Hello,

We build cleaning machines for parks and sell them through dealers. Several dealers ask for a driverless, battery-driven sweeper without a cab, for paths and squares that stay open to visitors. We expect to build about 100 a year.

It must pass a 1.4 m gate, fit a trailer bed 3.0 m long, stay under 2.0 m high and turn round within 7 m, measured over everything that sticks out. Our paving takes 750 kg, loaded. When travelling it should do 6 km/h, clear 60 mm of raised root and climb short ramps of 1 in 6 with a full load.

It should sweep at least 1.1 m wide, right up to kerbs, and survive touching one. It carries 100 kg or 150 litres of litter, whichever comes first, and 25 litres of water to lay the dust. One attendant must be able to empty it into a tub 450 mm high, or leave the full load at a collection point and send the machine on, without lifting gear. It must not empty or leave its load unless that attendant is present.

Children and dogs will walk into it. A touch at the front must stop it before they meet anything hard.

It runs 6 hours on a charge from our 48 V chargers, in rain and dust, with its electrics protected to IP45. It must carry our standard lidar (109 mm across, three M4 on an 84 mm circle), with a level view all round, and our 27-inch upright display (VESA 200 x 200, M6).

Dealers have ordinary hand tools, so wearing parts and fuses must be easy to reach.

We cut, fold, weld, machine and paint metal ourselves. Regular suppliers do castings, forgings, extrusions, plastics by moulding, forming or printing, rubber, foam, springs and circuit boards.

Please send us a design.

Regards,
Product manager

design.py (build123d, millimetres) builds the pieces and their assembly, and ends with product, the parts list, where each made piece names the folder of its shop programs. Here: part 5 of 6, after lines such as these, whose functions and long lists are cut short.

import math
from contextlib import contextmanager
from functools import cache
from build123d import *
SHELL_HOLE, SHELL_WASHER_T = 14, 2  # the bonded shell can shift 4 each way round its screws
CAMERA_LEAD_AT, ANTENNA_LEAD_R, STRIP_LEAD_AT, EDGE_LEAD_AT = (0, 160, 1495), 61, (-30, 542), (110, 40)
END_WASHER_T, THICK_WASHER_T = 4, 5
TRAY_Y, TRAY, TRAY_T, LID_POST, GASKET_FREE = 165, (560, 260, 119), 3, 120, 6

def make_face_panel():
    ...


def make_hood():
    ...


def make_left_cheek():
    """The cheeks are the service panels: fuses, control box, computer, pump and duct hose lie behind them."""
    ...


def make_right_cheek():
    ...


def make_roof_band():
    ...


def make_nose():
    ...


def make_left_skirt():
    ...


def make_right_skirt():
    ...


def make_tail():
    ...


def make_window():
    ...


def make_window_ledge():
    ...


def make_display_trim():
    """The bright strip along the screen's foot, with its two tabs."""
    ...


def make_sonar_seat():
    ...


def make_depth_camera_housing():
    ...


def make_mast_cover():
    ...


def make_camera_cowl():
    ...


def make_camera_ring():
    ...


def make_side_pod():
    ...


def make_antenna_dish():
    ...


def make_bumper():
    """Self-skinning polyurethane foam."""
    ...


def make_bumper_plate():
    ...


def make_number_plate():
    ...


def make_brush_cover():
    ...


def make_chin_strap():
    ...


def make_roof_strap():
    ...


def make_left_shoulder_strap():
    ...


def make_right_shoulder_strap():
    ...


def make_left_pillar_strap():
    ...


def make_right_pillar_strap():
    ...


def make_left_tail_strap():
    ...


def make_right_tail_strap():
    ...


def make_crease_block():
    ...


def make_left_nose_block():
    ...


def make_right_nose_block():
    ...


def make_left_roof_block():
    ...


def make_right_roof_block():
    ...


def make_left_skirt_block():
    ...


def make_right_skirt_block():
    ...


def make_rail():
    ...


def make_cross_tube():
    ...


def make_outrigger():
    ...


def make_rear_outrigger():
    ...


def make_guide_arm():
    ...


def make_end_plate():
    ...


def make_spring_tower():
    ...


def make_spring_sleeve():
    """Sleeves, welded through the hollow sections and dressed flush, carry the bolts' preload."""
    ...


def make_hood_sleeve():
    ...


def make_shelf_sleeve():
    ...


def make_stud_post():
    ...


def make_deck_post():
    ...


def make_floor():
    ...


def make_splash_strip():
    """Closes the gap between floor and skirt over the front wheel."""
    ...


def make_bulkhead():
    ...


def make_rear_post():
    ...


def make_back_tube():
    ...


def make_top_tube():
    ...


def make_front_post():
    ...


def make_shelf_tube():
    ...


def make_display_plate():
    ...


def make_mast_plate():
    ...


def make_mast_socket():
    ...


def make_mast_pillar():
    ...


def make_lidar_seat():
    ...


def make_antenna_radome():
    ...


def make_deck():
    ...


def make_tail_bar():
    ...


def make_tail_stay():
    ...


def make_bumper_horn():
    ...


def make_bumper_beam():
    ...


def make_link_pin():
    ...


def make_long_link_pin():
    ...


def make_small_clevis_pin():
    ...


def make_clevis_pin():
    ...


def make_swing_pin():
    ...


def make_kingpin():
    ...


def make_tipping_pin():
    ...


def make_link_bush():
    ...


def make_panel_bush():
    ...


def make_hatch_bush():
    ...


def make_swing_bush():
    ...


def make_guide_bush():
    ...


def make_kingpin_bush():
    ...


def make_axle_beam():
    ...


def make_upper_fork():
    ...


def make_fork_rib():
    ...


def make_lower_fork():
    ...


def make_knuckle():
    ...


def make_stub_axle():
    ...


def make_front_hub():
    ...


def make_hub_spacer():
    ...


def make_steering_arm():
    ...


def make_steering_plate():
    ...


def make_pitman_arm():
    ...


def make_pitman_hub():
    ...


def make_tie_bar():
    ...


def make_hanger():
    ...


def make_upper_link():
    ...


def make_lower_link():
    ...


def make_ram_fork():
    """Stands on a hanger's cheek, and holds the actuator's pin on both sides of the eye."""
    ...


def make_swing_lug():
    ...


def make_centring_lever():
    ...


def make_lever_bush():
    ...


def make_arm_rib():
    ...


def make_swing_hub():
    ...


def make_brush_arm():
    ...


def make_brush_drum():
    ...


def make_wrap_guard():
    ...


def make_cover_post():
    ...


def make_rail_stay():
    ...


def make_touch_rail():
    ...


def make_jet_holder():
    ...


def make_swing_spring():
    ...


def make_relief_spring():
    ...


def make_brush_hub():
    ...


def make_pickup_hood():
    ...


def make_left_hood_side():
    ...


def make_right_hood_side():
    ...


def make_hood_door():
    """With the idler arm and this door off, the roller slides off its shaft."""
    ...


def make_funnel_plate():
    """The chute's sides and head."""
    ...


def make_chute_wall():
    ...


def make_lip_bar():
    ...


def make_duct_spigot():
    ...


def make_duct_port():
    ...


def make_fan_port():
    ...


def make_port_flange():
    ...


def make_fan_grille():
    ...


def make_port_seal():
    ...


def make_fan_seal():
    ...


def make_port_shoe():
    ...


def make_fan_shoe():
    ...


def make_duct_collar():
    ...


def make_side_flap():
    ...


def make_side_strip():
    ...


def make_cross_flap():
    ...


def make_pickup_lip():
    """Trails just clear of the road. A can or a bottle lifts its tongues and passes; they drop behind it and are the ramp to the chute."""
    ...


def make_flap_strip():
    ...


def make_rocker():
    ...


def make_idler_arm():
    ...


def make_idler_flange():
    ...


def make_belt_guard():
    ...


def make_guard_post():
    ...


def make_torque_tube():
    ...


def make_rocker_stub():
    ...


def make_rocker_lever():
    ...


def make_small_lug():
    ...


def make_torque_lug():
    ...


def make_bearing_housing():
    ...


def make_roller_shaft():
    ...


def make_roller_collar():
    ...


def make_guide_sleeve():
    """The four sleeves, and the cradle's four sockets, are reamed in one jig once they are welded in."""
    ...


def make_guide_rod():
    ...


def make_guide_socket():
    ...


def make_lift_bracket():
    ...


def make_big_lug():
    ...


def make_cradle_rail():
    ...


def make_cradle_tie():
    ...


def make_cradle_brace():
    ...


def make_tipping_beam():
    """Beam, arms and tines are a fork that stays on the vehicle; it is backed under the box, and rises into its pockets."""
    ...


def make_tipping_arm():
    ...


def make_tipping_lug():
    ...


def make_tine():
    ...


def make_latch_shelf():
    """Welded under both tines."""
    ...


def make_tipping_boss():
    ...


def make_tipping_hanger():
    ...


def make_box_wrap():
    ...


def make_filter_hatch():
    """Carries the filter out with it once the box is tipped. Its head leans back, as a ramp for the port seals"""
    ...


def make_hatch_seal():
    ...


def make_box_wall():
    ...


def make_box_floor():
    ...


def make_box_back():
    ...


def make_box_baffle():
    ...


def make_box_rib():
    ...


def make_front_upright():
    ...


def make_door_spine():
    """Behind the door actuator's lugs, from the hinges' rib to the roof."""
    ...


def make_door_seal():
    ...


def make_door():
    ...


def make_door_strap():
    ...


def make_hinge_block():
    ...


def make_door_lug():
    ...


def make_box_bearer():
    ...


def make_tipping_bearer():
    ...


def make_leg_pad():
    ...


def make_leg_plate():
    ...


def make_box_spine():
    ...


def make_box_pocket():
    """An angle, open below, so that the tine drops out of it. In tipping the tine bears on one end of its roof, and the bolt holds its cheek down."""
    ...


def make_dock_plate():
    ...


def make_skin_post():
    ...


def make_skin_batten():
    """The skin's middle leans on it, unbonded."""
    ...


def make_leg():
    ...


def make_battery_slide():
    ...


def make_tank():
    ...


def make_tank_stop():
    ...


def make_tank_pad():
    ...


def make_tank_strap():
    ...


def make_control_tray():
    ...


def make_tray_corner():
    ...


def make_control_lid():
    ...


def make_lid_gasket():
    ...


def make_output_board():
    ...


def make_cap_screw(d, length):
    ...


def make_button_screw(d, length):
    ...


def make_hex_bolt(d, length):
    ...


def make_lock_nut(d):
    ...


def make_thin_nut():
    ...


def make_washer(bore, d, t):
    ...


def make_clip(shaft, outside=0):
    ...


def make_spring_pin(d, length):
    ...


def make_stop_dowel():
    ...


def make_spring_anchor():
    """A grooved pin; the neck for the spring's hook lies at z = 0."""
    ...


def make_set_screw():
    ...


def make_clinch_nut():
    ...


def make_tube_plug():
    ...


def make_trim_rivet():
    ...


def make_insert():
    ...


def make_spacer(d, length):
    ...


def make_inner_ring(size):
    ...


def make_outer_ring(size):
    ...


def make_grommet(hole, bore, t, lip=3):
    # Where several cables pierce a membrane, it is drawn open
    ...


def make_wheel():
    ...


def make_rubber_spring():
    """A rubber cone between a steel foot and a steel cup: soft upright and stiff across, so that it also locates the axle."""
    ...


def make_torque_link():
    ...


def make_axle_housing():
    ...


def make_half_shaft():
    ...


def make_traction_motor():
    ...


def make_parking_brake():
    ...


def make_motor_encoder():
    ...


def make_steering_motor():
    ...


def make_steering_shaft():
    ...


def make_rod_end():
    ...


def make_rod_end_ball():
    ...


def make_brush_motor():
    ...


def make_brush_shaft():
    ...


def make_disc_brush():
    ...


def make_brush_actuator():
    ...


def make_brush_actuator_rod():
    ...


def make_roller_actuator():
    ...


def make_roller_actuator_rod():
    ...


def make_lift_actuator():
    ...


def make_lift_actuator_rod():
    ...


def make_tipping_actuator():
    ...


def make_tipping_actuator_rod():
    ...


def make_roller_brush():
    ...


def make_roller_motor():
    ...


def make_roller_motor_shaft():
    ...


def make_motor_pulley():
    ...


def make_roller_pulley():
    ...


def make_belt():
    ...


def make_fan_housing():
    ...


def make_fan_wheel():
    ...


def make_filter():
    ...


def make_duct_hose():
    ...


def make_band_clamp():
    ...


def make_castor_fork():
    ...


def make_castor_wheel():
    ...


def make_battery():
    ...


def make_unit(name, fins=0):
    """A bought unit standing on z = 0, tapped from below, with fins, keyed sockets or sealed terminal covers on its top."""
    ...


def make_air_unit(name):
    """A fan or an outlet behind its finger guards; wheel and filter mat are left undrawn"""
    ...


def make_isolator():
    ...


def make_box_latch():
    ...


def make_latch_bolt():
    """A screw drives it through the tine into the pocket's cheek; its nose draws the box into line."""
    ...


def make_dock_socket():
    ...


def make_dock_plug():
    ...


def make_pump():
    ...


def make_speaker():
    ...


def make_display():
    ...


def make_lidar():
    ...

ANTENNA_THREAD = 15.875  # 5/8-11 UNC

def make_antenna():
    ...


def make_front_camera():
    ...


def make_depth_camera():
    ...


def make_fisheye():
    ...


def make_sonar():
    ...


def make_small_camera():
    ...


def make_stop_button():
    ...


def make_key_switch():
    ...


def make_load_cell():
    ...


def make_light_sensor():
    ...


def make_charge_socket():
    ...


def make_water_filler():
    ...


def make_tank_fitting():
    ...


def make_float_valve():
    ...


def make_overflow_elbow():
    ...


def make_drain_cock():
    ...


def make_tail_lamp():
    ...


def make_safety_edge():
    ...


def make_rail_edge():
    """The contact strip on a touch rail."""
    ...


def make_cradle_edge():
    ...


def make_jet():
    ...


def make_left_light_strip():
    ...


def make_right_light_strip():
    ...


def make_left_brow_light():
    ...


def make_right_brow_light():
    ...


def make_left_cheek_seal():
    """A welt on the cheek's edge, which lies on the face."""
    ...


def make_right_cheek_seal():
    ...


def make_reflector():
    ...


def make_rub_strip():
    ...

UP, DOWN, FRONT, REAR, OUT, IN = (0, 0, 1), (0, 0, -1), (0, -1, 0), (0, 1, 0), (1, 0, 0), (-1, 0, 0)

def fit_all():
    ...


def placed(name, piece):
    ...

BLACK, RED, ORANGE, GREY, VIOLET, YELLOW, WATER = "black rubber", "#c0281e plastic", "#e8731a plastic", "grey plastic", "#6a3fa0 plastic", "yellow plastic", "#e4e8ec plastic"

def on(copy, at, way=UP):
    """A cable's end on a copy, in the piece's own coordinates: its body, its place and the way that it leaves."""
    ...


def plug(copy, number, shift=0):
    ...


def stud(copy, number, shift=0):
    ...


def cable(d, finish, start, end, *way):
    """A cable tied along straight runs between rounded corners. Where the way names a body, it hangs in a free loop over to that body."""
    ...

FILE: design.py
def harness():
    return [  # inside the covers
        # supply
        cable(9, RED, on("Battery-1", (-233, -110, 230), IN), stud("Main fuse-1", 0), (-348, -25, 665), (-350, -95, 596)),
        cable(9, RED, stud("Main fuse-1", 1), stud("Isolator-1", 0), (-350, -35, 505), (-450, -35, 505), (-450, 565, 505), (-450, 640, 430), (-450, 745, 430),
              (-450, 745, 350), (-390, 685, 350)),
        cable(9, RED, stud("Isolator-1", 1), stud("Contactor-1", 0, 10), (-390, 645, 370), (-440, 595, 370), (-440, 340, 370), (-325, 225, 370), (-325, 225, 545),
              (-325, 127, 545)),
        cable(9, RED, stud("Contactor-1", 1, -10), plug("Traction controller-1", 0), (-360, 195, 654), (-390, 195, 685), (-390, 195, 755), (-390, 260, 820),
              (-390, 465, 820), (-310, 466, 820)),
        cable(9, BLACK, on("Battery-1", (-233, 120, 230), IN), plug("Traction controller-1", 1), (-374, 205, 665), (-375, 205, 820), (-375, 455, 820), (-285, 456, 820)),
        cable(8, RED, stud("Contactor-1", 1, 10), stud("Fuse block-1", 0), (-325, 177, 545), (-245, 175, 545), (-245, 175, 700), (-290, 175, 745), (-290, 75, 845),
              (-240, 75, 845), (-200, 115, 845)),
        cable(8, BLACK, on("Battery-1", (-233, 100, 230), IN), stud("Fuse block-1", 1, -10), (-290, 185, 665), (-290, 185, 820), (-250, 185, 860), (-180, 115, 860),
              (-130, 115, 860)),
        cable(5, RED, stud("Contactor-1", 0, -10), stud("Branch fuse-1", 1, -10), (-345, 127, 515), (-320, 125, 540), (-320, 85, 540), (-360, 85, 540)),
        cable(5, RED, stud("Branch fuse-1", 0), plug("Converter-1", 1), (-350, 35, 620), (-350, 70, 655), (-350, 70, 825), (-90, 70, 825), (-70, 70, 845), (-40, 70, 845)),
        cable(5, BLACK, stud("Fuse block-1", 1, 10), plug("Converter-1", 0), (-110, 115, 835), (-65, 70, 835)),
        cable(6, RED, plug("Converter-1", 2), plug("Accessory fuses-1", 0), (-15, 70, 860), (-185, 70, 860), (-210, 70, 835), (-405, 265, 835)),
        cable(5, RED, plug("Converter-1", 3), plug("Accessory fuses-1", 1), (10, 70, 835), (10, 195, 835), (-305, 195, 835), (-325, 195, 855), (-405, 275, 855)),
        cable(9, RED, plug("Converter-1", 4), plug("Actuator driver-1", 3), (35, 70, 860), (35, 135, 860), (-12, 183, 860)),
        cable(5, RED, plug("Accessory fuses-1", 6), plug("Computer-1", 0), (-405, 475, 955), (-405, 475, 1030), (-332, 475, 1030)),
        cable(5, RED, plug("Accessory fuses-1", 4), on("Display-1", (-150, -200, 14), DOWN), (-405, 305, 915), (-360, 260, 915), (-360, 185, 840), (-360, 110, 840),
              (-280, 30, 840), (-150, 29, 839)),
        cable(5, RED, plug("Accessory fuses-1", 2), plug("Safety relay-1", 0), (-405, 285, 875), (-295, 175, 875), (-295, 125, 825), (20, 125, 825), (70, 125, 875),
              (68, 70, 875)),
        cable(3, RED, plug("Accessory fuses-1", 5), plug("Router-1", 0), (-405, 515, 935), (-355, 515, 985), (-355, 515, 1195), (-295, 515, 1255)),
        cable(3, RED, plug("Accessory fuses-1", 3), plug("Sonar hub-1", 12), (-405, 505, 895), (-110, 505, 895), (-110, 550, 895), (250, 550, 895), (250, 520, 865),
              (265, 520, 850)),
        cable(3, RED, plug("Accessory fuses-1", 7), on("Tray fan-1", (-40, 0, 16), IN), (-405, 500, 975), (-385, 480, 975), (-325, 150, 905), (-300, 19, 814)),
        cable(3, RED, on("Tray fan-1", (40, 0, 16), OUT), on("Tray fan-2", (-40, 0, 16), IN)),
        cable(3, RED, plug("Accessory fuses-1", 8), on("Cab fan-1", (-60, 0, 22), IN), (-405, 505, 995), (-365, 505, 1035), (-365, 505, 1298), (-330, 505, 1333),
              (-140, 505, 1333), (-95, 550, 1333)),
        cable(5, RED, plug("Safety relay-1", 8), plug("Output board-1", 0), (98, 110, 850), (100, 155, 850), (130, 155, 820), (132, 129, 795)),
        cable(8, RED, on("Charge socket-1", (21, 5, -30), OUT), on("Battery-1", (-225, 0, 236), IN), (-435, 285, 629), (-435, 245, 670), (-390, 200, 670), (-390, 85, 671)),
        cable(8, BLACK, on("Charge socket-1", (21, -5, -30), OUT), on("Battery-1", (-225, 0, 224), IN), (-435, 285, 619), (-435, 170, 620), (-390, 125, 620),
              (-390, 85, 659)),
        # water: filling, balance pipe, overflows, drain, suction
        cable(12, WATER, on("Water filler-1", (-21, 7, -30), IN), on("Float valve-1", (0, -19, 18), FRONT), (435, 305, 631), (385, 305, 580), (218, 306, 580)),
        cable(12, WATER, on("Water filler-1", (-21, -7, -30), IN), on("Float valve-2", (0, -19, 18), FRONT), (435, 360, 617), (435, 305, 560), (-218, 306, 560)),
        cable(10, WATER, on("Tank fitting-1", (-11, 0, 18), IN), on("Tank fitting-3", (11, 0, 18), OUT)),
        cable(25, WATER, on("Overflow elbow-1", (19, 0, 22), OUT), on("Grommet 2-5", (0, 0, -30)), (395, 302, 673), (395, 232, 520)),
        cable(25, WATER, on("Overflow elbow-2", (-19, 0, 22), IN), on("Grommet 2-12", (0, 0, -30)), (-395, 302, 673), (-395, 232, 520)),
        cable(10, WATER, on("Tank fitting-4", (-11, 0, 18), IN), on("Drain cock-1", (-3, 10.5, 10), REAR), (-440, 306, 446)),
        cable(8, WATER, on("Tank fitting-2", (11, 0, 18), OUT), on("Pump-1", (20, 72, 40), REAR), (310, 306, 459), (340, 305, 430), (370, 275, 430), (370, 240, 463)),
        # each jet's tube draws its slack through the slot in the nose; here it is tied at the slot
        cable(6, WATER, on("Pump-1", (15, 50, 88)), on("Jet-1", (0, 0, -28), DOWN), (365, 160, 549), (230, 160, 550), (230, -125, 550), (150, -125, 470), (150, -295, 470),
              (45, -295, 470), (45, -295, 335), (65, -325, 335), (95, -352, 335), "left brush arm", (265, -441, 345), (275, -511, 337), (315, -568, 330)),
        cable(6, WATER, on("Pump-1", (-15, 50, 88)), on("Jet-2", (0, 0, -28), DOWN), (335, 160, 539), (230, 160, 540), (230, -120, 540), (160, -120, 470), (-150, -120, 470),
              (-150, -295, 470), (-45, -295, 470), (-45, -295, 335), (-65, -325, 335), (-95, -352, 335), "right brush arm", (-265, -441, 345), (-275, -511, 337),
              (-315, -568, 330)),
        # motors
        cable(9, ORANGE, plug("Traction controller-1", 2), on("Traction motor-1", (68, 0, 112), OUT), (-260, 450, 820), (-340, 450, 740), (-423, 505, 740),
              (-423, 505, 462), (-423, 610, 462), (-345, 610, 460), (-345, 1290, 460), (-170, 1465, 460), (-170, 1465, 200), (-105, 1530, 200), (-52, 1530, 200)),
        cable(9, ORANGE, plug("Traction controller-1", 3), on("Traction motor-1", (68, 0, 92), OUT), (-235, 450, 820), (-330, 450, 725), (-415, 520, 725), (-415, 520, 452),
              (-415, 622, 452), (-335, 622, 450), (-335, 1480, 450), (-130, 1480, 245), (-75, 1535, 245), (-32, 1535, 200)),
        cable(9, ORANGE, plug("Traction controller-1", 4), on("Traction motor-1", (68, 0, 72), OUT), (-210, 465, 820), (-275, 465, 755), (-405, 465, 755), (-405, 465, 580),
              (-405, 615, 430), (-235, 615, 430), (-235, 1190, 430), (-170, 1255, 430), (-170, 1430, 255), (-65, 1535, 255), (-12, 1535, 200)),
        cable(4, GREY, plug("Traction controller-1", 5), on("Motor encoder-1", (26, 0, 9), OUT), (-185, 490, 820), (-220, 490, 785), (-220, 555, 720), (-455, 555, 720),
              (-455, 555, 565), (-455, 672, 448), (-455, 1480, 448), (-200, 1480, 200), (-154, 1480, 200)),
        cable(7, BLACK, plug("Motor driver-2", 2), on("Steering motor-1", (28, 175, 44), REAR), (-100, 183, 860), (-150, 235, 860), (-250, 235, 860), (-290, 235, 820),
              (-290, 235, 745), (-245, 235, 700), (-245, 235, 450), (-265, 235, 430), (-265, 235, 350), (-160, 340, 350), (-40, 340, 350), (28, 340, 282)),
        cable(11, BLACK, plug("Motor driver-3", 2), on("Fan housing-1", (0, 0, 225)), (60, 183, 875), (200, 185, 875), (235, 185, 840), (345, 185, 840), (345, 115, 910),
              (345, 185, 980), (345, 185, 1090), (235, 185, 1200)),
        cable(9, BLACK, plug("Motor driver-4", 2), on("Roller motor-1", (55, 0, -150), OUT), (130, 183, 870), (190, 245, 870), (240, 245, 870), (310, 245, 800),
              (310, 320, 725), (405, 320, 725), (405, 595, 450), (110, 890, 450), (110, 1020, 450), (110, 1020, 345), (110, 1085, 345), "rocker"),
        cable(7, BLACK, plug("Motor driver-5", 2), on("Brush motor-1", (-26, 37, 16), (-0.57, 0.82, 0)), (200, 183, 860), (250, 135, 860), (290, 135, 820), (290, 135, 735),
              (250, 135, 695), (250, -80, 480), (250, -80, 445), (285, -80, 410), (285, -175, 410), (255, -205, 410), (255, -205, 362), "left brush arm", (305, -273, 251),
              (290, -352, 241)),
        cable(7, BLACK, plug("Motor driver-1", 2), on("Brush motor-2", (26, 37, 16), (0.57, 0.82, 0)), (-170, 183, 870), (-235, 185, 870), (-235, 85, 870), (-345, 85, 760),
              (-283, -72, 505), (-283, -72, 405), (-283, -175, 405), (-255, -205, 405), (-255, -205, 362), "right brush arm", (-305, -273, 251), (-290, -352, 241)),
        cable(6, RED, plug("Fuse block-1", 0), plug("Motor driver-1", 0), (-200, 80, 870), (-200, 183, 870)),
        cable(6, RED, plug("Fuse block-1", 1), plug("Motor driver-2", 0), (-180, 80, 865), (-130, 130, 865), (-130, 183, 865)),
        cable(10, RED, plug("Fuse block-1", 2), plug("Motor driver-3", 0), (-160, 80, 875), (-55, 185, 875), (30, 183, 875)),
        cable(9, RED, plug("Fuse block-1", 3), plug("Motor driver-4", 0), (-140, 80, 870), (-5, 80, 870), (100, 183, 870)),
        cable(6, RED, plug("Fuse block-1", 4), plug("Motor driver-5", 0), (-120, 80, 860), (65, 80, 860), (170, 183, 860)),
        # actuators
        cable(5, BLACK, plug("Actuator driver-1", 7), on("Brush actuator-1", (-20, -5, 45), IN), (-12, 203, 840), (195, 205, 840), (255, 145, 840), (290, 145, 840),
              (290, 145, 710), (250, 145, 710), (250, 145, 430), (250, -45, 430), (275, -70, 430), (275, -70, 355), (90, -70, 355), (90, -10, 355), (45, -10, 355),
              (10, -10, 320), (10, -30, 320), "left brush actuator"),
        cable(7, BLACK, plug("Actuator driver-1", 11), on("Lift actuator-1", (0, 64, 246)), (-12, 223, 850), (20, 260, 850), (260, 260, 850), (290, 260, 820),
              (290, 355, 725), (423, 505, 725), (423, 505, 465), (423, 620, 465), (445, 680, 465), (445, 1220, 465), (290, 1376, 465)),
        cable(5, BLACK, plug("Actuator driver-1", 4), on("Brush actuator-2", (20, -5, 45), OUT), (-58, 203, 840), (-290, 205, 840), (-290, 205, 725), (-235, 205, 725),
              (-235, -65, 455), (-280, -65, 410), (-220, -65, 350), (-95, -65, 350), (-40, -10, 350), (-10, -10, 320), (-10, -30, 320), "right brush actuator"),
        cable(7, BLACK, plug("Actuator driver-1", 8), on("Lift actuator-2", (0, 64, 246)), (-58, 223, 850), (-90, 260, 850), (-260, 260, 850), (-295, 260, 815),
              (-295, 345, 730), (-405, 455, 730), (-405, 455, 575), (-405, 600, 430), (-440, 635, 430), (-440, 1260, 430), (-405, 1260, 465), (-290, 1376, 465)),
        cable(5, BLACK, plug("Actuator driver-1", 5), on("Roller actuator-1", (20, 10, 45), OUT), (-42, 203, 870), (-210, 205, 870), (-250, 245, 870), (-305, 245, 815),
              (-305, 320, 740), (-395, 320, 650), (-395, 525, 445), (-395, 550, 470), (-395, 615, 470), (-330, 615, 470), (-165, 780, 470), (-165, 780, 395),
              (-165, 760, 395), "roller actuator"),
        cable(8, BLACK, plug("Actuator driver-1", 10), on("Tipping actuator-1", (35, 0, 85), OUT), (-28, 223, 860), (230, 225, 860), (255, 200, 860), (290, 200, 825),
              (290, 320, 705), (410, 320, 705), (410, 575, 450), (410, 615, 450), (165, 860, 450), (165, 885, 425), (165, 1040, 425), "tipping actuator"),
        # to the cradle and the fork, and on them
        cable(7, BLACK, plug("Actuator driver-1", 9), on("Dock socket-1", (-45, -12, 13), IN), (-42, 223, 870), (-210, 225, 870), (-235, 250, 870), (-305, 250, 800),
              (-305, 215, 765), (-245, 215, 705), (-245, 215, 465), (-280, 215, 430), (-225, 215, 375), (-225, 955, 375), (-225, 1010, 430), (-170, 1066, 430),
              (-170, 1066, 330), "cradle", (-38, 1066, 370), (-38, 1066, 610), (-248, 1066, 610), (-248, 1660, 610), (-180, 1660, 610), (-140, 1660, 645), "fork",
              (-80, 1738, 652)),
        cable(5, GREY, plug("Sonar hub-1", 10), on("Dock socket-1", (-45, -2, 7), IN), (225, 515, 850), (350, 515, 725), (395, 560, 725), (395, 560, 465), (395, 600, 465),
              (-20, 1015, 465), (-130, 1015, 465), (-170, 1054, 465), (-170, 1054, 330), "cradle", (-38, 1057, 370), (-38, 1057, 610), (-257, 1057, 610), (-257, 1670, 610),
              (-195, 1670, 610), (-160, 1670, 640), "fork", (-90, 1748, 646)),
        cable(4, BLACK, on("Dock socket-1", (45, 14, 14), OUT), on("Box latch-1", (-38, -14, 14), IN)),
        cable(4, BLACK, on("Dock socket-1", (-45, 14, 14), IN), on("Box latch-2", (-38, 14, 14), IN)),
        cable(3, GREY, plug("Actuator driver-1", 0), on("Load cell-3", (15, -5, 2), OUT), (-58, 183, 835), (-70, 170, 835), (-235, 170, 835), (-245, 170, 825),
              (-275, 200, 825), (-295, 200, 825), (-295, 200, 725), (-255, 200, 685), (-255, 225, 660), (-255, 225, 430), (-275, 225, 410), (-225, 225, 360),
              (-225, 330, 360), (-210, 330, 345), (-170, 370, 345), (-170, 670, 345), (-170, 780, 455), (-170, 890, 345), (-170, 1034, 345), (-170, 1034, 330), "cradle",
              (-38, 1042, 370), (-38, 1042, 603), (-255, 1042, 603), (-255, 845, 603), (-255, 845, 678)),
        cable(3, GREY, on("Load cell-3", (15, 5, 2), OUT), on("Load cell-1", (-15, 5, 2), IN), (-258, 855, 678), (-258, 855, 645), (-258, 1026, 645), (258, 1026, 645),
              (258, 855, 645), (258, 855, 678)),
        cable(3, GREY, on("Load cell-2", (0, -10, -9), FRONT), on("Load cell-1", (0, 10, -9), REAR), (290, 1650, 667), (309, 1600, 667), (309, 950, 667), (290, 900, 667)),
        cable(3, GREY, on("Load cell-4", (0, -10, -9), FRONT), on("Load cell-3", (0, 10, -9), REAR), (-290, 1650, 667), (-309, 1600, 667), (-309, 950, 667), (-290, 900, 667)),
        # on the litter box
        cable(7, BLACK, on("Dock plug-1", (-5, -17, 13), FRONT), plug("Box connector-1", 0), (-5, 1920, 673), (412, 1920, 673), (412, 1920, 1400), (366, 1964, 1400),
              (295, 1964, 1400)),
        cable(5, GREY, on("Dock plug-1", (5, -17, 13), FRONT), plug("Box connector-1", 1), (5, 1910, 673), (422, 1910, 673), (422, 1910, 1400), (422, 1978, 1400),
              (280, 1978, 1400)),
        cable(6, BLACK, plug("Box connector-1", 6), on("Door actuator-1", (0, -25, 50), FRONT), (205, 1952, 1400), (150, 1952, 1455), (110, 1952, 1455), "door actuator"),
        cable(4, BLACK, plug("Box connector-1", 2), on("Filter-1", (-45, -162, 55), IN), (265, 1946, 1400), (265, 1946, 1330), (400, 1946, 1330), (400, 1604, 1330),
              (400, 1549, 1264), (426, 1480, 1264), (426, 788, 1264), (426, 788, 993)),
        cable(3, GREY, plug("Box connector-1", 5), on("Sonar-10", (0, 0, -22), DOWN), (220, 1942, 1400), (220, 1942, 1330), (150, 1942, 1330), (150, 1630, 1330)),
        cable(3, GREY, plug("Box connector-1", 3), on("Sonar-11", (0, 10, -17), REAR), (250, 1945, 1400), (250, 1945, 1558), (448, 1945, 1558), (448, 925, 1558)),
        cable(3, GREY, plug("Box connector-1", 4), on("Sonar-12", (0, 10, -17), REAR), (235, 1945, 1400), (235, 1945, 1558), (-448, 1945, 1558), (-448, 925, 1558)),
        # stop circuit
        cable(4, YELLOW, plug("Safety relay-1", 5), on("Stop button-1", (0, 0, -34), DOWN), (98, 90, 865), (255, 90, 865), (255, 125, 830), (410, 280, 830), (410, 435, 985),
              (410, 435, 1180), (410, 600, 1345), (385, 625, 1345), (385, 666, 1347)),
        cable(4, YELLOW, plug("Safety relay-1", 3), on("Stop button-2", (0, 0, -34), DOWN), (68, 90, 865), (70, 135, 865), (30, 135, 825), (-370, 135, 825),
              (-370, 440, 1130), (-420, 440, 1130), (-420, 620, 1310), (-385, 620, 1345), (-385, 666, 1347)),
        cable(4, YELLOW, plug("Safety relay-1", 1), on("Safety edge-1", (110, 0, 0), DOWN), (83, 70, 875), (235, 70, 875), (285, 70, 825), (285, -115, 640),
              (130, -115, 485), (130, -205, 395), (0, -205, 266), (0, -338, 266), (110, -338, 266)),
        cable(4, YELLOW, plug("Safety relay-1", 11), on("Rail edge-1", (-134, -120, -9.5), DOWN), (98, 130, 845), (155, 75, 845), (325, 75, 845), (325, -185, 585),
              (355, -215, 585), (355, -215, 415), (266, -213, 415), (266, -213, 362), "left brush arm", (308, -275, 264), (293, -349, 258), (265, -398, 254),
              (244, -447, 250), (244, -502, 245), (267, -553, 239), (229, -579, 238)),
        cable(4, YELLOW, plug("Safety relay-1", 9), on("Rail edge-2", (134, -120, -9.5), DOWN), (68, 130, 845), (70, 90, 845), (45, 90, 820), (-270, 90, 820),
              (-285, 75, 820), (-285, -25, 720), (-245, -65, 720), (-245, -65, 455), (-265, -65, 435), (-265, -85, 415), (-266, -213, 415), (-266, -213, 362),
              "right brush arm", (-308, -275, 264), (-293, -349, 258), (-265, -398, 254), (-244, -447, 250), (-244, -502, 245), (-267, -553, 239), (-229, -579, 238)),
        cable(4, YELLOW, plug("Safety relay-1", 7), on("Cradle edge-2", (8, 1049, -5), OUT), (83, 110, 850), (60, 135, 850), (60, 160, 825), (-250, 160, 825),
              (-285, 195, 825), (-285, 195, 745), (-245, 195, 705), (-245, 195, 470), (-275, 195, 440), (-275, 270, 365), (-225, 320, 365), (-225, 975, 365),
              (-225, 990, 350), (-170, 1044, 350), (-170, 1044, 330), "cradle", (-38, 1049, 370), (-38, 1049, 611)),
        cable(4, YELLOW, on("Cradle edge-2", (8, 1024, -5), OUT), on("Cradle edge-1", (-8, 1024, -5), IN)),
        cable(4, YELLOW, plug("Safety relay-1", 2), on("Key switch-1", (0, 0, -34), DOWN), (98, 70, 868), (240, 88, 868), (268, 88, 838), (310, 88, 838), (310, -60, 660),
              (376, -100, 560), (376, -100, 480)),
        cable(4, YELLOW, plug("Safety relay-1", 12), on("Charge socket-1", (22, 0, -18), OUT), (68, 150, 868), (-225, 145, 868), (-255, 145, 838), (-340, 145, 838),
              (-405, 290, 720), (-447, 380, 624)),
        cable(6, YELLOW, plug("Safety relay-1", 4), on("Contactor-1", (55, 0, 40), OUT), (83, 90, 855), (55, 120, 855), (55, 150, 825), (-300, 150, 825), (-300, 150, 760),
              (-245, 150, 705), (-245, 152, 463)),
        cable(4, YELLOW, plug("Safety relay-1", 10), plug("Computer-1", 1), (83, 130, 880), (-40, 255, 880), (-240, 255, 880), (-280, 255, 840), (-390, 255, 840),
              (-390, 420, 1005), (-340, 470, 1005), (-318, 470, 1030)),
        cable(4, YELLOW, plug("Safety relay-1", 6), plug("Actuator driver-1", 2), (68, 110, 845), (-25, 110, 845), (-28, 183, 845)),
        # switched outputs
        cable(4, BLACK, plug("Output board-1", 2), on("Parking brake-1", (58, 0, 20), OUT), (134, 76, 805), (190, 130, 805), (190, 150, 825), (225, 185, 825),
              (295, 185, 825), (295, 185, 720), (250, 230, 720), (250, 230, 440), (270, 230, 420), (225, 230, 375), (225, 1485, 375), (225, 1485, 255), (-50, 1485, 255),
              (-70, 1505, 255), (-125, 1505, 200)),
        cable(4, BLACK, plug("Output board-1", 3), on("Pump-1", (0, -75, 50), FRONT), (147, 76, 820), (335, 75, 820), (335, -115, 630), (350, -115, 615), (350, -115, 473)),
        cable(3, BLACK, plug("Output board-1", 4, -3), on("Left light strip-1", (460, STRIP_LEAD_AT[0], STRIP_LEAD_AT[1] + 1), IN), (160, 73, 785), (160, 65, 795),
              (195, 65, 830), (290, 65, 830), (290, -30, 735), (375, -30, 650), (375, -30, 543)),
        cable(3, BLACK, plug("Output board-1", 4, 3), on("Left brow light-1", (289.1, 127.9, 1412.1), (-0.83, 0.47, -0.3)), (160, 79, 805), (250, 80, 805), (285, 80, 840),
              (285, 20, 840), (270, 20, 855), (270, 20, 1180), (270, 140, 1300), (269, 139, 1405)),
        cable(3, BLACK, plug("Output board-1", 5, -3), on("Right light strip-1", (-460, STRIP_LEAD_AT[0], STRIP_LEAD_AT[1] + 1), OUT), (171, 73, 800), (170, 65, 810),
              (115, 65, 865), (-245, 65, 865), (-350, 65, 760), (-350, -30, 665), (-350, -30, 543)),
        cable(3, BLACK, plug("Output board-1", 5, 3), on("Right brow light-1", (-289.1, 127.9, 1412.1), (0.83, 0.47, -0.3)), (171, 79, 800), (145, 55, 800), (-220, 55, 800),
              (-240, 75, 800), (-310, 75, 870), (-310, 75, 1135), (-275, 110, 1135), (-275, 110, 1380), (-275, 136, 1407)),
        cable(3, BLACK, plug("Output board-1", 6), on("Tail lamp-1", (0, 0, -10), DOWN), (184, 76, 795), (250, 140, 795), (275, 140, 820), (285, 150, 820), (285, 240, 730),
              (250, 240, 695), (250, 240, 445), (280, 240, 415), (240, 240, 375), (240, 1550, 375), (240, 1550, 335)),
        cable(3, BLACK, plug("Output board-1", 7), on("Tail lamp-2", (0, 0, -10), DOWN), (195, 76, 795), (265, 145, 795), (265, 180, 830), (300, 180, 830), (300, 220, 790),
              (300, 220, 710), (250, 220, 710), (250, 220, 440), (270, 220, 420), (225, 220, 375), (225, 245, 350), (165, 305, 350), (165, 960, 350), (-35, 960, 350),
              (-35, 1025, 350), (-160, 1025, 350), (-160, 1550, 350), (-225, 1550, 350), (-240, 1550, 335)),
        # CAN
        cable(3, VIOLET, plug("Computer-1", 2), plug("Traction controller-1", 6, -5), (-302, 478, 1030), (-300, 480, 830), (-280, 460, 830), (-175, 460, 830),
              (-160, 460, 815)),
        cable(3, VIOLET, plug("Traction controller-1", 6, 5), plug("Motor driver-1", 1, -5), (-160, 300, 825), (-285, 300, 825), (-285, 280, 845), (-285, 195, 845),
              (-200, 195, 845), (-185, 178, 845)),
        cable(3, VIOLET, plug("Motor driver-1", 1, 5), plug("Motor driver-2", 1, -5), (-185, 188, 845), (-155, 220, 845), (-115, 178, 845)),
        cable(3, VIOLET, plug("Motor driver-2", 1, 5), plug("Actuator driver-1", 1, -5), (-115, 188, 845), (-75, 150, 845), (-42, 178, 845)),
        cable(3, VIOLET, plug("Actuator driver-1", 1, 5), plug("Motor driver-3", 1, -5), (-42, 188, 870), (-5, 230, 870), (45, 178, 870)),
        cable(3, VIOLET, plug("Motor driver-3", 1, 5), plug("Motor driver-4", 1, -5), (45, 188, 845), (85, 150, 845), (115, 178, 845)),
        cable(3, VIOLET, plug("Motor driver-4", 1, 5), plug("Motor driver-5", 1, -5), (115, 188, 845), (155, 150, 845), (185, 178, 845)),
        cable(3, VIOLET, plug("Motor driver-5", 1, 5), plug("Output board-1", 1), (185, 188, 845), (220, 155, 845), (194, 131, 845)),
        cable(4, VIOLET, plug("Computer-1", 13, -5), plug("Sonar hub-1", 11), (-138, 476, 1025), (-135, 475, 965), (-135, 560, 965), (-50, 560, 880), (215, 560, 880),
              (215, 515, 880), (245, 516, 850)),
        cable(4, VIOLET, plug("Computer-1", 13, 5), on("Battery-1", (-233, 160, 250), IN), (-138, 470, 1035), (-100, 470, 1035), (-100, 470, 910), (-100, 345, 785),
              (-320, 345, 785), (-320, 245, 684)),
        # sensors, display, speaker and radio
        cable(6, GREY, plug("Computer-1", 12), on("Lidar-1", (-11, 0, 0), DOWN), (-152, 450, 1030), (-85, 450, 1095), (-85, 450, 1215), (-11, 448, 1290)),
        cable(3, BLACK, plug("Computer-1", 11), on("Antenna-1", (0, 32, 18), REAR), (-168, 446, 1030), (-90, 445, 1105), (-90, 445, 1250), (-20, 445, 1320),
              (-20, 445, 1420), (-20, 395, 1420), (0, 395, 1440), (30, 425, 1440), (30, 425, 1505), (31, 448, 1528), (31, 448, 1595), (31, 490, 1620), (0, 509, 1635),
              (0, 509, 1782)),
        cable(4, GREY, plug("Computer-1", 10), on("Front camera-1", (0, 10, 0), DOWN), (-182, 440, 1030), (-140, 440, 1030), (-80, 440, 1090), (-80, 440, 1240),
              (0, 440, 1320), (0, 440, 1425), (0, 199, 1425), (0, 147, 1518)),
        cable(4, GREY, plug("Computer-1", 8), on("Fisheye-1", (0, 0, 0), DOWN), (-212, 420, 1030), (-160, 420, 1030), (-85, 420, 1105), (-85, 420, 1270), (-50, 455, 1270),
              (325, 455, 1270), (324, 455, 1381)),
        cable(4, GREY, plug("Computer-1", 3), on("Fisheye-2", (0, 0, 0), DOWN), (-288, 470, 1030), (-345, 470, 1030), (-345, 490, 1050), (-345, 490, 1385),
              (-343, 451, 1383)),
        cable(4, GREY, plug("Computer-1", 4), on("Small camera-1", (0, 0, -18), DOWN), (-272, 480, 1030), (-275, 480, 785), (-230, 480, 785), (-230, 420, 725),
              (-230, -120, 725), (-40, -120, 535), (-40, -195, 535), (0, -195, 535)),
        cable(4, GREY, plug("Computer-1", 5), on("Small camera-2", (0, 0, -18), DOWN), (-258, 476, 1030), (-275, 475, 1010), (-275, 475, 725), (-275, 565, 725),
              (-398, 565, 725), (-398, 565, 460), (-398, 600, 450), (-390, 625, 440), (-185, 625, 440), (-185, 1220, 440), (-160, 1245, 440), (-160, 1260, 425),
              (-160, 1530, 425), (0, 1530, 425), (0, 1625, 425), (0, 1659, 390)),
        cable(5, GREY, plug("Computer-1", 6), on("Display-1", (-150, 200, 14), DOWN), (-242, 346, 1030), (-240, 345, 1190), (-150, 255, 1190), (-150, 223, 1192)),
        cable(4, GREY, plug("Computer-1", 7, 5), plug("Router-1", 1), (-228, 476, 1035), (-255, 475, 1065), (-255, 495, 1085), (-255, 494, 1255)),
        cable(4, GREY, plug("Computer-1", 7, -5), on("Speaker-1", (-30, 30, 60), REAR), (-228, 480, 1025), (-225, 480, 725), (-225, -115, 725), (-30, -115, 530),
              (-30, -115, 483)),
        cable(4, GREY, plug("Computer-1", 9), on("Depth camera-1", (0, 3, 0), (0, -0.79, -0.62)), (-198, 480, 1030), (-220, 480, 1055), (-220, 480, 1400), (-220, 115, 1400),
              (0, 115, 1399)),
        cable(3, GREY, on("Light sensor-1", (0, 0, -18), DOWN), on("Display-1", (150, 240, 14), DOWN), (125, 131, 1391), (125, 130, 1280), (150, 106, 1282)),
        cable(3, GREY, plug("Sonar hub-1", 0), on("Sonar-1", (0, 0, -22), DOWN), (225, 390, 810), (225, 300, 720), (-200, -125, 720), (-200, -125, 685), (-217, -123, 668)),
        cable(3, GREY, plug("Sonar hub-1", 1), on("Sonar-2", (0, 0, -22), DOWN), (245, 390, 810), (170, 390, 735), (170, 55, 735), (0, -115, 735), (0, -115, 645)),
        cable(3, GREY, plug("Sonar hub-1", 2), on("Sonar-3", (0, 0, -22), DOWN), (265, 520, 810), (200, 520, 745), (200, -120, 745), (200, -120, 685), (214, -121, 668)),
        cable(3, GREY, plug("Sonar hub-1", 3), on("Sonar-4", (0, 0, -22), DOWN), (285, 500, 810), (285, 500, 730), (300, 485, 732)),
        cable(3, GREY, plug("Sonar hub-1", 4), on("Sonar-5", (0, 0, -22), DOWN), (305, 520, 810), (290, 520, 795), (260, 550, 795), (-300, 550, 795), (-300, 485, 732)),
        cable(3, GREY, plug("Sonar hub-1", 5), on("Sonar-6", (0, 0, -22), DOWN), (225, 520, 830), (240, 520, 815), (240, 565, 770), (415, 565, 770), (415, 565, 460),
              (415, 850, 460), (130, 1135, 460), (130, 1545, 460), (130, 1545, 300)),
        cable(3, GREY, plug("Sonar hub-1", 6), on("Sonar-7", (0, 0, -22), DOWN), (245, 520, 830), (340, 520, 735), (395, 520, 735), (395, 520, 460), (395, 605, 460),
              (65, 935, 460), (65, 1545, 460), (-130, 1545, 460), (-130, 1545, 300)),
        cable(3, GREY, plug("Sonar hub-1", 7), on("Sonar-8", (-10, 0, -16), IN), (265, 520, 830), (370, 520, 935), (370, 440, 1015), (370, 440, 1215), (391, 440, 1237)),
        cable(3, GREY, plug("Sonar hub-1", 8), on("Sonar-9", (0, 0, -22), DOWN), (285, 520, 830), (205, 520, 830), (205, 555, 830), (-120, 555, 1155), (-120, 500, 1210),
              (-255, 501, 1212)),
    ]


if __name__ == "__main__":
    fit_all()
    assembly = Compound(children=[
        *placed("Rail", make_rail()),  # Rail
        *placed("Cross tube", make_cross_tube()),  # Cross tube
        *placed("Outrigger", make_outrigger()),  # Outrigger
        *placed("End plate", make_end_plate()),  # End plate
        *placed("Hood sleeve", make_hood_sleeve()),  # Hood sleeve
        *placed("Guide arm", make_guide_arm()),  # Guide arm
        *placed("Guide sleeve", make_guide_sleeve()),  # Guide sleeve
        *placed("Rear outrigger", make_rear_outrigger()),  # Rear outrigger
        *placed("Deck post", make_deck_post()),  # Deck post
        *placed("Spring tower", make_spring_tower()),  # Spring tower
        *placed("Spring sleeve", make_spring_sleeve()),  # Spring sleeve
        *placed("Hanger", make_hanger()),  # Hanger
        *placed("Ram fork", make_ram_fork()),  # Ram fork
        *placed("Lift bracket", make_lift_bracket()),  # Lift bracket
        *placed("Bumper horn", make_bumper_horn()),  # Bumper horn
        *placed("Bumper beam", make_bumper_beam()),  # Bumper beam
        *placed("Tail stay", make_tail_stay()),  # Tail stay
        *placed("Tail bar", make_tail_bar()),  # Tail bar
        *placed("Small lug", make_small_lug()),  # Small lug
        *placed("Torque lug", make_torque_lug()),  # Torque lug
        *placed("Floor", make_floor()),  # Floor
        *placed("Rear post", make_rear_post()),  # Rear post
        *placed("Back tube", make_back_tube()),  # Back tube
        *placed("Bulkhead", make_bulkhead()),  # Bulkhead
        *placed("Tank stop", make_tank_stop()),  # Tank stop
        *placed("Stud post", make_stud_post()),  # Stud post
        *placed("Front post", make_front_post()),  # Front post
        *placed("Top tube", make_top_tube()),  # Top tube
        *placed("Shelf tube", make_shelf_tube()),  # Shelf tube
        *placed("Shelf sleeve", make_shelf_sleeve()),  # Shelf sleeve
        *placed("Display plate", make_display_plate()),  # Display plate
        *placed("Mast plate", make_mast_plate()),  # Mast plate
        *placed("Mast socket", make_mast_socket()),  # Mast socket
        *placed("Duct port", make_duct_port()),  # Duct port
        *placed("Port flange", make_port_flange()),  # Port flange
        *placed("Fan port", make_fan_port()),  # Fan port
        *placed("Fan grille", make_fan_grille()),  # Fan grille
        *placed("Port seal", make_port_seal()),  # Port seal
        *placed("Port shoe", make_port_shoe()),  # Port shoe
        *placed("Fan seal", make_fan_seal()),  # Fan seal
        *placed("Fan shoe", make_fan_shoe()),  # Fan shoe
        *placed("Guide bush", make_guide_bush()),  # Guide bush
        *placed("Tank pad", make_tank_pad()),  # Tank pad
        *placed("Duct collar", make_duct_collar()),  # Duct collar
        *placed("Splash strip", make_splash_strip()),  # Splash strip
        *placed("Grommet 3", make_grommet(44, 38, 3)),  # Grommet 3
        *placed("Grommet 2", make_grommet(44, 38, 2)),  # Grommet 2
        *placed("Rubber spring", make_rubber_spring()),  # Rubber spring
        *placed("Cap screw M10x130", make_cap_screw(10, 130)),  # Cap screw M10x130
        *placed("Upper link", make_upper_link()),  # Upper link
        *placed("Link bush", make_link_bush()),  # Link bush
        *placed("Lower link", make_lower_link()),  # Lower link
        *placed("Spring anchor", make_spring_anchor()),  # Spring anchor
        *placed("Swing lug", make_swing_lug()),  # Swing lug
        *placed("Centring lever", make_centring_lever()),  # Centring lever
        *placed("Lever bush", make_lever_bush()),  # Lever bush
        *placed("Link pin", make_link_pin()),  # Link pin
        *placed("Clip 8", make_clip(10)),  # Clip 8
        *placed("Brush actuator", make_brush_actuator()),  # Brush actuator
        *placed("Brush actuator rod", make_brush_actuator_rod()),  # Brush actuator rod
        *placed("Long link pin", make_long_link_pin()),  # Long link pin
        *placed("Relief spring", make_relief_spring()),  # Relief spring
        *placed("Torque tube", make_torque_tube()),  # Torque tube
        *placed("Rocker lever", make_rocker_lever()),  # Rocker lever
        *placed("Rocker stub", make_rocker_stub()),  # Rocker stub
        *placed("Rocker", make_rocker()),  # Rocker
        *placed("Idler flange", make_idler_flange()),  # Idler flange
        *placed("Guard post", make_guard_post()),  # Guard post
        *placed("Roller motor", make_roller_motor()),  # Roller motor
        *placed("Roller motor shaft", make_roller_motor_shaft()),  # Roller motor shaft
        *placed("Washer M6", make_washer(6.4, 12, 1.6)),  # Washer M6
        *placed("Cap screw M6x20", make_cap_screw(6, 20)),  # Cap screw M6x20
        *placed("Pickup hood", make_pickup_hood()),  # Pickup hood
        *placed("Funnel plate", make_funnel_plate()),  # Funnel plate
        *placed("Chute wall", make_chute_wall()),  # Chute wall
        *placed("Duct spigot", make_duct_spigot()),  # Duct spigot
        *placed("Left hood side", make_left_hood_side()),  # Left hood side
        *placed("Right hood side", make_right_hood_side()),  # Right hood side
        *placed("Lip bar", make_lip_bar()),  # Lip bar
        *placed("Clinch nut", make_clinch_nut()),  # Clinch nut
        *placed("Side flap", make_side_flap()),  # Side flap
        *placed("Side strip", make_side_strip()),  # Side strip
        *placed("Button screw M5x20", make_button_screw(5, 20)),  # Button screw M5x20
        *placed("Lock nut M5", make_lock_nut(5)),  # Lock nut M5
        *placed("Pickup lip", make_pickup_lip()),  # Pickup lip
        *placed("Flap strip", make_flap_strip()),  # Flap strip
        *placed("Button screw M5x12", make_button_screw(5, 12)),  # Button screw M5x12
        *placed("Cross flap", make_cross_flap()),  # Cross flap
        *placed("Cap screw M8x55", make_cap_screw(8, 55)),  # Cap screw M8x55
        *placed("Lock nut M8", make_lock_nut(8)),  # Lock nut M8
        *placed("Duct hose", make_duct_hose()),  # Duct hose
        *placed("Band clamp", make_band_clamp()),  # Band clamp
        *placed("Roller shaft", make_roller_shaft()),  # Roller shaft
        *placed("Spring pin 6x40", make_spring_pin(6, 40)),  # Spring pin 6x40
        *placed("Bearing housing", make_bearing_housing()),  # Bearing housing
        *placed("Roller bearing outer", make_outer_ring(6204)),  # Roller bearing outer
        *placed("Roller bearing inner", make_inner_ring(6204)),  # Roller bearing inner
        *placed("Cap screw M6x16", make_cap_screw(6, 16)),  # Cap screw M6x16
        *placed("Roller pulley", make_roller_pulley()),  # Roller pulley
        *placed("Motor pulley", make_motor_pulley()),  # Motor pulley
        *placed("Set screw", make_set_screw()),  # Set screw
        *placed("Belt", make_belt()),  # Belt
        *placed("Belt guard", make_belt_guard()),  # Belt guard
        *placed("Cover bush", make_panel_bush()),  # Cover bush
        *placed("Button screw M6x12", make_button_screw(6, 12)),  # Button screw M6x12
        *placed("Roller brush", make_roller_brush()),  # Roller brush
        *placed("Roller collar", make_roller_collar()),  # Roller collar
        *placed("Hood door", make_hood_door()),  # Hood door
        *placed("Button screw M6x10", make_button_screw(6, 10)),  # Button screw M6x10
        *placed("Idler arm", make_idler_arm()),  # Idler arm
        *placed("Cap screw M8x20", make_cap_screw(8, 20)),  # Cap screw M8x20
        *placed("End washer", make_washer(8.4, 28, END_WASHER_T)),  # End washer
        *placed("Roller actuator", make_roller_actuator()),  # Roller actuator
        *placed("Roller actuator rod", make_roller_actuator_rod()),  # Roller actuator rod
        *placed("Small clevis pin", make_small_clevis_pin()),  # Small clevis pin
        *placed("Fan housing", make_fan_housing()),  # Fan housing
        *placed("Fan wheel", make_fan_wheel()),  # Fan wheel
        *placed("Computer", make_unit("Computer", fins=18)),  # Computer
        *placed("Button screw M5x10", make_button_screw(5, 10)),  # Button screw M5x10
        *placed("Router", make_unit("Router")),  # Router
        *placed("Button screw M4x10", make_button_screw(4, 10)),  # Button screw M4x10
        *placed("Traction controller", make_unit("Traction controller", fins=14)),  # Traction controller
        *placed("Sonar hub", make_unit("Sonar hub")),  # Sonar hub
        *placed("Accessory fuses", make_unit("Accessory fuses")),  # Accessory fuses
        *placed("Cab fan", make_air_unit("Cab fan")),  # Cab fan
        *placed("Tank", make_tank()),  # Tank
        *placed("Tank fitting", make_tank_fitting()),  # Tank fitting
        *placed("Float valve", make_float_valve()),  # Float valve
        *placed("Overflow elbow", make_overflow_elbow()),  # Overflow elbow
        *placed("Tank strap", make_tank_strap()),  # Tank strap
        *placed("Lock nut M6", make_lock_nut(6)),  # Lock nut M6
        *placed("Battery slide", make_battery_slide()),  # Battery slide
        *placed("Battery", make_battery()),  # Battery
        *placed("Cap screw M8x14", make_cap_screw(8, 14)),  # Cap screw M8x14
        *placed("Main fuse", make_unit("Main fuse")),  # Main fuse
        *placed("Branch fuse", make_unit("Branch fuse")),  # Branch fuse
        *placed("Contactor", make_unit("Contactor")),  # Contactor
        *placed("Pump", make_pump()),  # Pump
        *placed("Speaker", make_speaker()),  # Speaker
        *placed("Drain cock", make_drain_cock()),  # Drain cock
        *placed("Control tray", make_control_tray()),  # Control tray
        *placed("Tray corner", make_tray_corner()),  # Tray corner
        *placed("Tray fan", make_air_unit("Tray fan")),  # Tray fan
        *placed("Tray filter", make_air_unit("Tray filter")),  # Tray filter
        *placed("Motor driver", make_unit("Motor driver", fins=4)),  # Motor driver
        *placed("Actuator driver", make_unit("Actuator driver")),  # Actuator driver
        *placed("Converter", make_unit("Converter", fins=10)),  # Converter
        *placed("Safety relay", make_unit("Safety relay")),  # Safety relay
        *placed("Fuse block", make_unit("Fuse block")),  # Fuse block
        *placed("Board spacer", make_spacer(3, 15)),  # Board spacer
        *placed("Cap screw M3x8", make_cap_screw(3, 8)),  # Cap screw M3x8
        *placed("Lid spacer", make_spacer(5, LID_POST)),  # Lid spacer
        *placed("Output board", make_output_board()),  # Output board
        *placed("Cap screw M6x45", make_cap_screw(6, 45)),  # Cap screw M6x45
        *placed("Display", make_display()),  # Display
        *placed("Display trim", make_display_trim()),  # Display trim
        *placed("Lift actuator", make_lift_actuator()),  # Lift actuator
        *placed("Lift actuator rod", make_lift_actuator_rod()),  # Lift actuator rod
        *placed("Clevis pin", make_clevis_pin()),  # Clevis pin
        *placed("Clip 12", make_clip(16)),  # Clip 12
        *placed("Deck", make_deck()),  # Deck
        *placed("Isolator", make_isolator()),  # Isolator
        *placed("Key switch", make_key_switch()),  # Key switch
        *placed("Cradle rail", make_cradle_rail()),  # Cradle rail
        *placed("Cradle tie", make_cradle_tie()),  # Cradle tie
        *placed("Cradle brace", make_cradle_brace()),  # Cradle brace
        *placed("Tipping hanger", make_tipping_hanger()),  # Tipping hanger
        *placed("Tipping boss", make_tipping_boss()),  # Tipping boss
        *placed("Big lug", make_big_lug()),  # Big lug
        *placed("Guide socket", make_guide_socket()),  # Guide socket
        *placed("Load cell", make_load_cell()),  # Load cell
        *placed("Guide rod", make_guide_rod()),  # Guide rod
        *placed("Spring pin 8x50", make_spring_pin(8, 50)),  # Spring pin 8x50
        *placed("Cradle edge", make_cradle_edge()),  # Cradle edge

        *placed("Tipping actuator", make_tipping_actuator()),  # Tipping actuator
        *placed("Tipping actuator rod", make_tipping_actuator_rod()),  # Tipping actuator rod
        *placed("Tipping beam", make_tipping_beam()),  # Tipping beam
        *placed("Tine", make_tine()),  # Tine
        *placed("Tipping arm", make_tipping_arm()),  # Tipping arm
        *placed("Tipping lug", make_tipping_lug()),  # Tipping lug
        *placed("Latch shelf", make_latch_shelf()),  # Latch shelf
        *placed("Dock socket", make_dock_socket()),  # Dock socket
        *placed("Box latch", make_box_latch()),  # Box latch
        *placed("Latch bolt", make_latch_bolt()),  # Latch bolt
        *placed("Tipping pin", make_tipping_pin()),  # Tipping pin
        *placed("Clip 19", make_clip(25)),  # Clip 19
        *placed("Axle beam", make_axle_beam()),  # Axle beam
        *placed("Upper fork", make_upper_fork()),  # Upper fork
        *placed("Fork rib", make_fork_rib()),  # Fork rib
        *placed("Lower fork", make_lower_fork()),  # Lower fork
        *placed("Steering plate", make_steering_plate()),  # Steering plate
        *placed("Steering motor", make_steering_motor()),  # Steering motor
        *placed("Steering shaft", make_steering_shaft()),  # Steering shaft
        *placed("Pitman hub", make_pitman_hub()),  # Pitman hub
        *placed("Pitman arm", make_pitman_arm()),  # Pitman arm
        *placed("Knuckle", make_knuckle()),  # Knuckle
        *placed("Stub axle", make_stub_axle()),  # Stub axle
        *placed("Steering arm", make_steering_arm()),  # Steering arm
        *placed("Kingpin bush", make_kingpin_bush()),  # Kingpin bush
        *placed("Kingpin", make_kingpin()),  # Kingpin
        *placed("Clip 15", make_clip(20)),  # Clip 15
        *placed("Front hub", make_front_hub()),  # Front hub
        *placed("Hub bearing outer", make_outer_ring(6205)),  # Hub bearing outer
        *placed("Hub bearing inner", make_inner_ring(6205)),  # Hub bearing inner
        *placed("Hub spacer", make_hub_spacer()),  # Hub spacer
        *placed("Thick washer", make_washer(17, 32, THICK_WASHER_T)),  # Thick washer
        *placed("Lock nut M16", make_lock_nut(16)),  # Lock nut M16
        *placed("Washer M10", make_washer(10.5, 20, 2)),  # Washer M10
        *placed("Tie bar", make_tie_bar()),  # Tie bar
        *placed("Rod end", make_rod_end()),  # Rod end
        *placed("Rod end ball", make_rod_end_ball()),  # Rod end ball
        *placed("Thin nut M10", make_thin_nut()),  # Thin nut M10
        *placed("Cap screw M10x40", make_cap_screw(10, 40)),  # Cap screw M10x40
        *placed("Lock nut M10", make_lock_nut(10)),  # Lock nut M10
        *placed("Axle housing", make_axle_housing()),  # Axle housing
        *placed("Traction motor", make_traction_motor()),  # Traction motor
        *placed("Parking brake", make_parking_brake()),  # Parking brake
        *placed("Motor encoder", make_motor_encoder()),  # Motor encoder
        *placed("Half shaft", make_half_shaft()),  # Half shaft
        *placed("Cap screw M10x20", make_cap_screw(10, 20)),  # Cap screw M10x20
        *placed("Torque link", make_torque_link()),  # Torque link
        *placed("Cap screw M10x45", make_cap_screw(10, 45)),  # Cap screw M10x45
        *placed("Face panel", make_face_panel()),  # Face panel
        *placed("Window", make_window()),  # Window
        *placed("Chin strap", make_chin_strap()),  # Chin strap
        *placed("Hood", make_hood()),  # Hood
        *placed("Roof strap", make_roof_strap()),  # Roof strap
        *placed("Roof band", make_roof_band()),  # Roof band
        *placed("Crease block", make_crease_block()),  # Crease block
        *placed("Nose", make_nose()),  # Nose
        *placed("Left shoulder strap", make_left_shoulder_strap()),  # Left shoulder strap
        *placed("Left pillar strap", make_left_pillar_strap()),  # Left pillar strap
        *placed("Left roof block", make_left_roof_block()),  # Left roof block
        *placed("Left nose block", make_left_nose_block()),  # Left nose block
        *placed("Insert M6", make_insert()),  # Insert M6
        *placed("Left brow light", make_left_brow_light()),  # Left brow light
        *placed("Right shoulder strap", make_right_shoulder_strap()),  # Right shoulder strap
        *placed("Right pillar strap", make_right_pillar_strap()),  # Right pillar strap
        *placed("Right roof block", make_right_roof_block()),  # Right roof block
        *placed("Right nose block", make_right_nose_block()),  # Right nose block
        *placed("Right brow light", make_right_brow_light()),  # Right brow light
        *placed("Sonar seat", make_sonar_seat()),  # Sonar seat
        *placed("Sonar", make_sonar()),  # Sonar
        *placed("Small camera", make_small_camera()),  # Small camera
        *placed("Depth camera housing", make_depth_camera_housing()),  # Depth camera housing
        *placed("Depth camera", make_depth_camera()),  # Depth camera
        *placed("Light sensor", make_light_sensor()),  # Light sensor
        *placed("Window ledge", make_window_ledge()),  # Window ledge
        *placed("Camera cowl", make_camera_cowl()),  # Camera cowl
        *placed("Front camera", make_front_camera()),  # Front camera
        *placed("Camera ring", make_camera_ring()),  # Camera ring
        *placed("Shell washer", make_washer(6.4, 25, SHELL_WASHER_T)),  # Shell washer
        *placed("Button screw M6x14", make_button_screw(6, 14)),  # Button screw M6x14
        *placed("Mast pillar", make_mast_pillar()),  # Mast pillar
        *placed("Lidar seat", make_lidar_seat()),  # Lidar seat
        *placed("Lidar", make_lidar()),  # Lidar
        *placed("Cap screw M4x12", make_cap_screw(4, 12)),  # Cap screw M4x12
        *placed("Cap screw M8x70", make_cap_screw(8, 70)),  # Cap screw M8x70
        *placed("Mast cover", make_mast_cover()),  # Mast cover
        *placed("Antenna dish", make_antenna_dish()),  # Antenna dish
        *placed("Antenna", make_antenna()),  # Antenna
        *placed("Antenna bolt", make_hex_bolt(ANTENNA_THREAD, 22)),  # Antenna bolt
        *placed("Antenna radome", make_antenna_radome()),  # Antenna radome
        *placed("Wheel", make_wheel()),  # Wheel
        *placed("Hex bolt M12x20", make_hex_bolt(12, 20)),  # Hex bolt M12x20
        *placed("Bumper", make_bumper()),  # Bumper
        *placed("Bumper plate", make_bumper_plate()),  # Bumper plate
        *placed("Safety edge", make_safety_edge()),  # Safety edge
        *placed("Number plate", make_number_plate()),  # Number plate
        *placed("Left skirt", make_left_skirt()),  # Left skirt
        *placed("Left skirt block", make_left_skirt_block()),  # Left skirt block
        *placed("Left tail strap", make_left_tail_strap()),  # Left tail strap
        *placed("Reflector", make_reflector()),  # Reflector
        *placed("Rub strip", make_rub_strip()),  # Rub strip
        *placed("Trim rivet", make_trim_rivet()),  # Trim rivet
        *placed("Panel bush", make_panel_bush()),  # Panel bush
        *placed("Skirt screw M6x12", make_button_screw(6, 12)),  # Skirt screw M6x12
        *placed("Left light strip", make_left_light_strip()),  # Left light strip
        *placed("Water filler", make_water_filler()),  # Water filler
        *placed("Right skirt", make_right_skirt()),  # Right skirt
        *placed("Right skirt block", make_right_skirt_block()),  # Right skirt block
        *placed("Right tail strap", make_right_tail_strap()),  # Right tail strap
        *placed("Right light strip", make_right_light_strip()),  # Right light strip
        *placed("Charge socket", make_charge_socket()),  # Charge socket
        *placed("Tail", make_tail()),  # Tail
        *placed("Tail lamp", make_tail_lamp()),  # Tail lamp
        *placed("Brush arm", make_brush_arm()),  # Brush arm
        *placed("Swing hub", make_swing_hub()),  # Swing hub
        *placed("Cover post", make_cover_post()),  # Cover post
        *placed("Brush drum", make_brush_drum()),  # Brush drum
        *placed("Wrap guard", make_wrap_guard()),  # Wrap guard
        *placed("Arm rib", make_arm_rib()),  # Arm rib
        *placed("Rail stay", make_rail_stay()),  # Rail stay
        *placed("Touch rail", make_touch_rail()),  # Touch rail
        *placed("Tube plug", make_tube_plug()),  # Tube plug
        *placed("Rail edge", make_rail_edge()),  # Rail edge
        *placed("Swing bush", make_swing_bush()),  # Swing bush
        *placed("Spring pin 8x55", make_spring_pin(8, 55)),  # Spring pin 8x55
        *placed("Swing spring", make_swing_spring()),  # Swing spring
        *placed("Lead grommet", make_grommet(20, 14, 2, lip=1)),  # Lead grommet
        *placed("Brush motor", make_brush_motor()),  # Brush motor
        *placed("Brush shaft", make_brush_shaft()),  # Brush shaft
        *placed("Brush hub", make_brush_hub()),  # Brush hub
        *placed("Disc brush", make_disc_brush()),  # Disc brush
        *placed("Hex bolt M8x35", make_hex_bolt(8, 35)),  # Hex bolt M8x35
        *placed("Brush cover", make_brush_cover()),  # Brush cover
        *placed("Cover screw M6x12", make_button_screw(6, 12)),  # Cover screw M6x12
        *placed("Jet holder", make_jet_holder()),  # Jet holder
        *placed("Jet", make_jet()),  # Jet
        *placed("Swing pin", make_swing_pin()),  # Swing pin
        *placed("Spring pin 8x75", make_spring_pin(8, 75)),  # Spring pin 8x75
        *placed("Stop dowel", make_stop_dowel()),  # Stop dowel
        *placed("Control lid", make_control_lid()),  # Control lid
        *placed("Lid gasket", make_lid_gasket()),  # Lid gasket
        *placed("Sealing washer M5", make_washer(5.3, 10, 1)),  # Sealing washer M5
        *placed("Left cheek", make_left_cheek()),  # Left cheek
        *placed("Left cheek seal", make_left_cheek_seal()),  # Left cheek seal
        *placed("Side pod", make_side_pod()),  # Side pod
        *placed("Fisheye", make_fisheye()),  # Fisheye
        *placed("Stop button", make_stop_button()),  # Stop button
        *placed("Right cheek", make_right_cheek()),  # Right cheek
        *placed("Right cheek seal", make_right_cheek_seal()),  # Right cheek seal
        *placed("Box floor", make_box_floor()),  # Box floor
        *placed("Box bearer", make_box_bearer()),  # Box bearer
        *placed("Tipping bearer", make_tipping_bearer()),  # Tipping bearer
        *placed("Box spine", make_box_spine()),  # Box spine
        *placed("Box pocket", make_box_pocket()),  # Box pocket
        *placed("Leg pad", make_leg_pad()),  # Leg pad
        *placed("Dock plate", make_dock_plate()),  # Dock plate
        *placed("Box back", make_box_back()),  # Box back
        *placed("Box wrap", make_box_wrap()),  # Box wrap
        *placed("Box rib", make_box_rib()),  # Box rib
        *placed("Front upright", make_front_upright()),  # Front upright
        *placed("Door spine", make_door_spine()),  # Door spine
        *placed("Box baffle", make_box_baffle()),  # Box baffle
        *placed("Box wall", make_box_wall()),  # Box wall
        *placed("Skin batten", make_skin_batten()),  # Skin batten
        *placed("Skin post", make_skin_post()),  # Skin post
        *placed("Hinge block", make_hinge_block()),  # Hinge block
        *placed("Door lug", make_door_lug()),  # Door lug
        *placed("Shaker grommet", make_grommet(20, 4, 3, lip=1)),  # Shaker grommet
        *placed("Filter hatch", make_filter_hatch()),  # Filter hatch
        *placed("Hatch seal", make_hatch_seal()),  # Hatch seal
        *placed("Filter", make_filter()),  # Filter
        *placed("Hatch bush", make_hatch_bush()),  # Hatch bush
        *placed("Box connector", make_unit("Box connector")),  # Box connector
        *placed("Dock plug", make_dock_plug()),  # Dock plug
        *placed("Leg", make_leg()),  # Leg
        *placed("Leg plate", make_leg_plate()),  # Leg plate
        *placed("Castor fork", make_castor_fork()),  # Castor fork
        *placed("Castor wheel", make_castor_wheel()),  # Castor wheel
        *placed("Cap screw M6x50", make_cap_screw(6, 50)),  # Cap screw M6x50
        *placed("Door seal", make_door_seal()),  # Door seal
        *placed("Door", make_door()),  # Door
        *placed("Door strap", make_door_strap()),  # Door strap
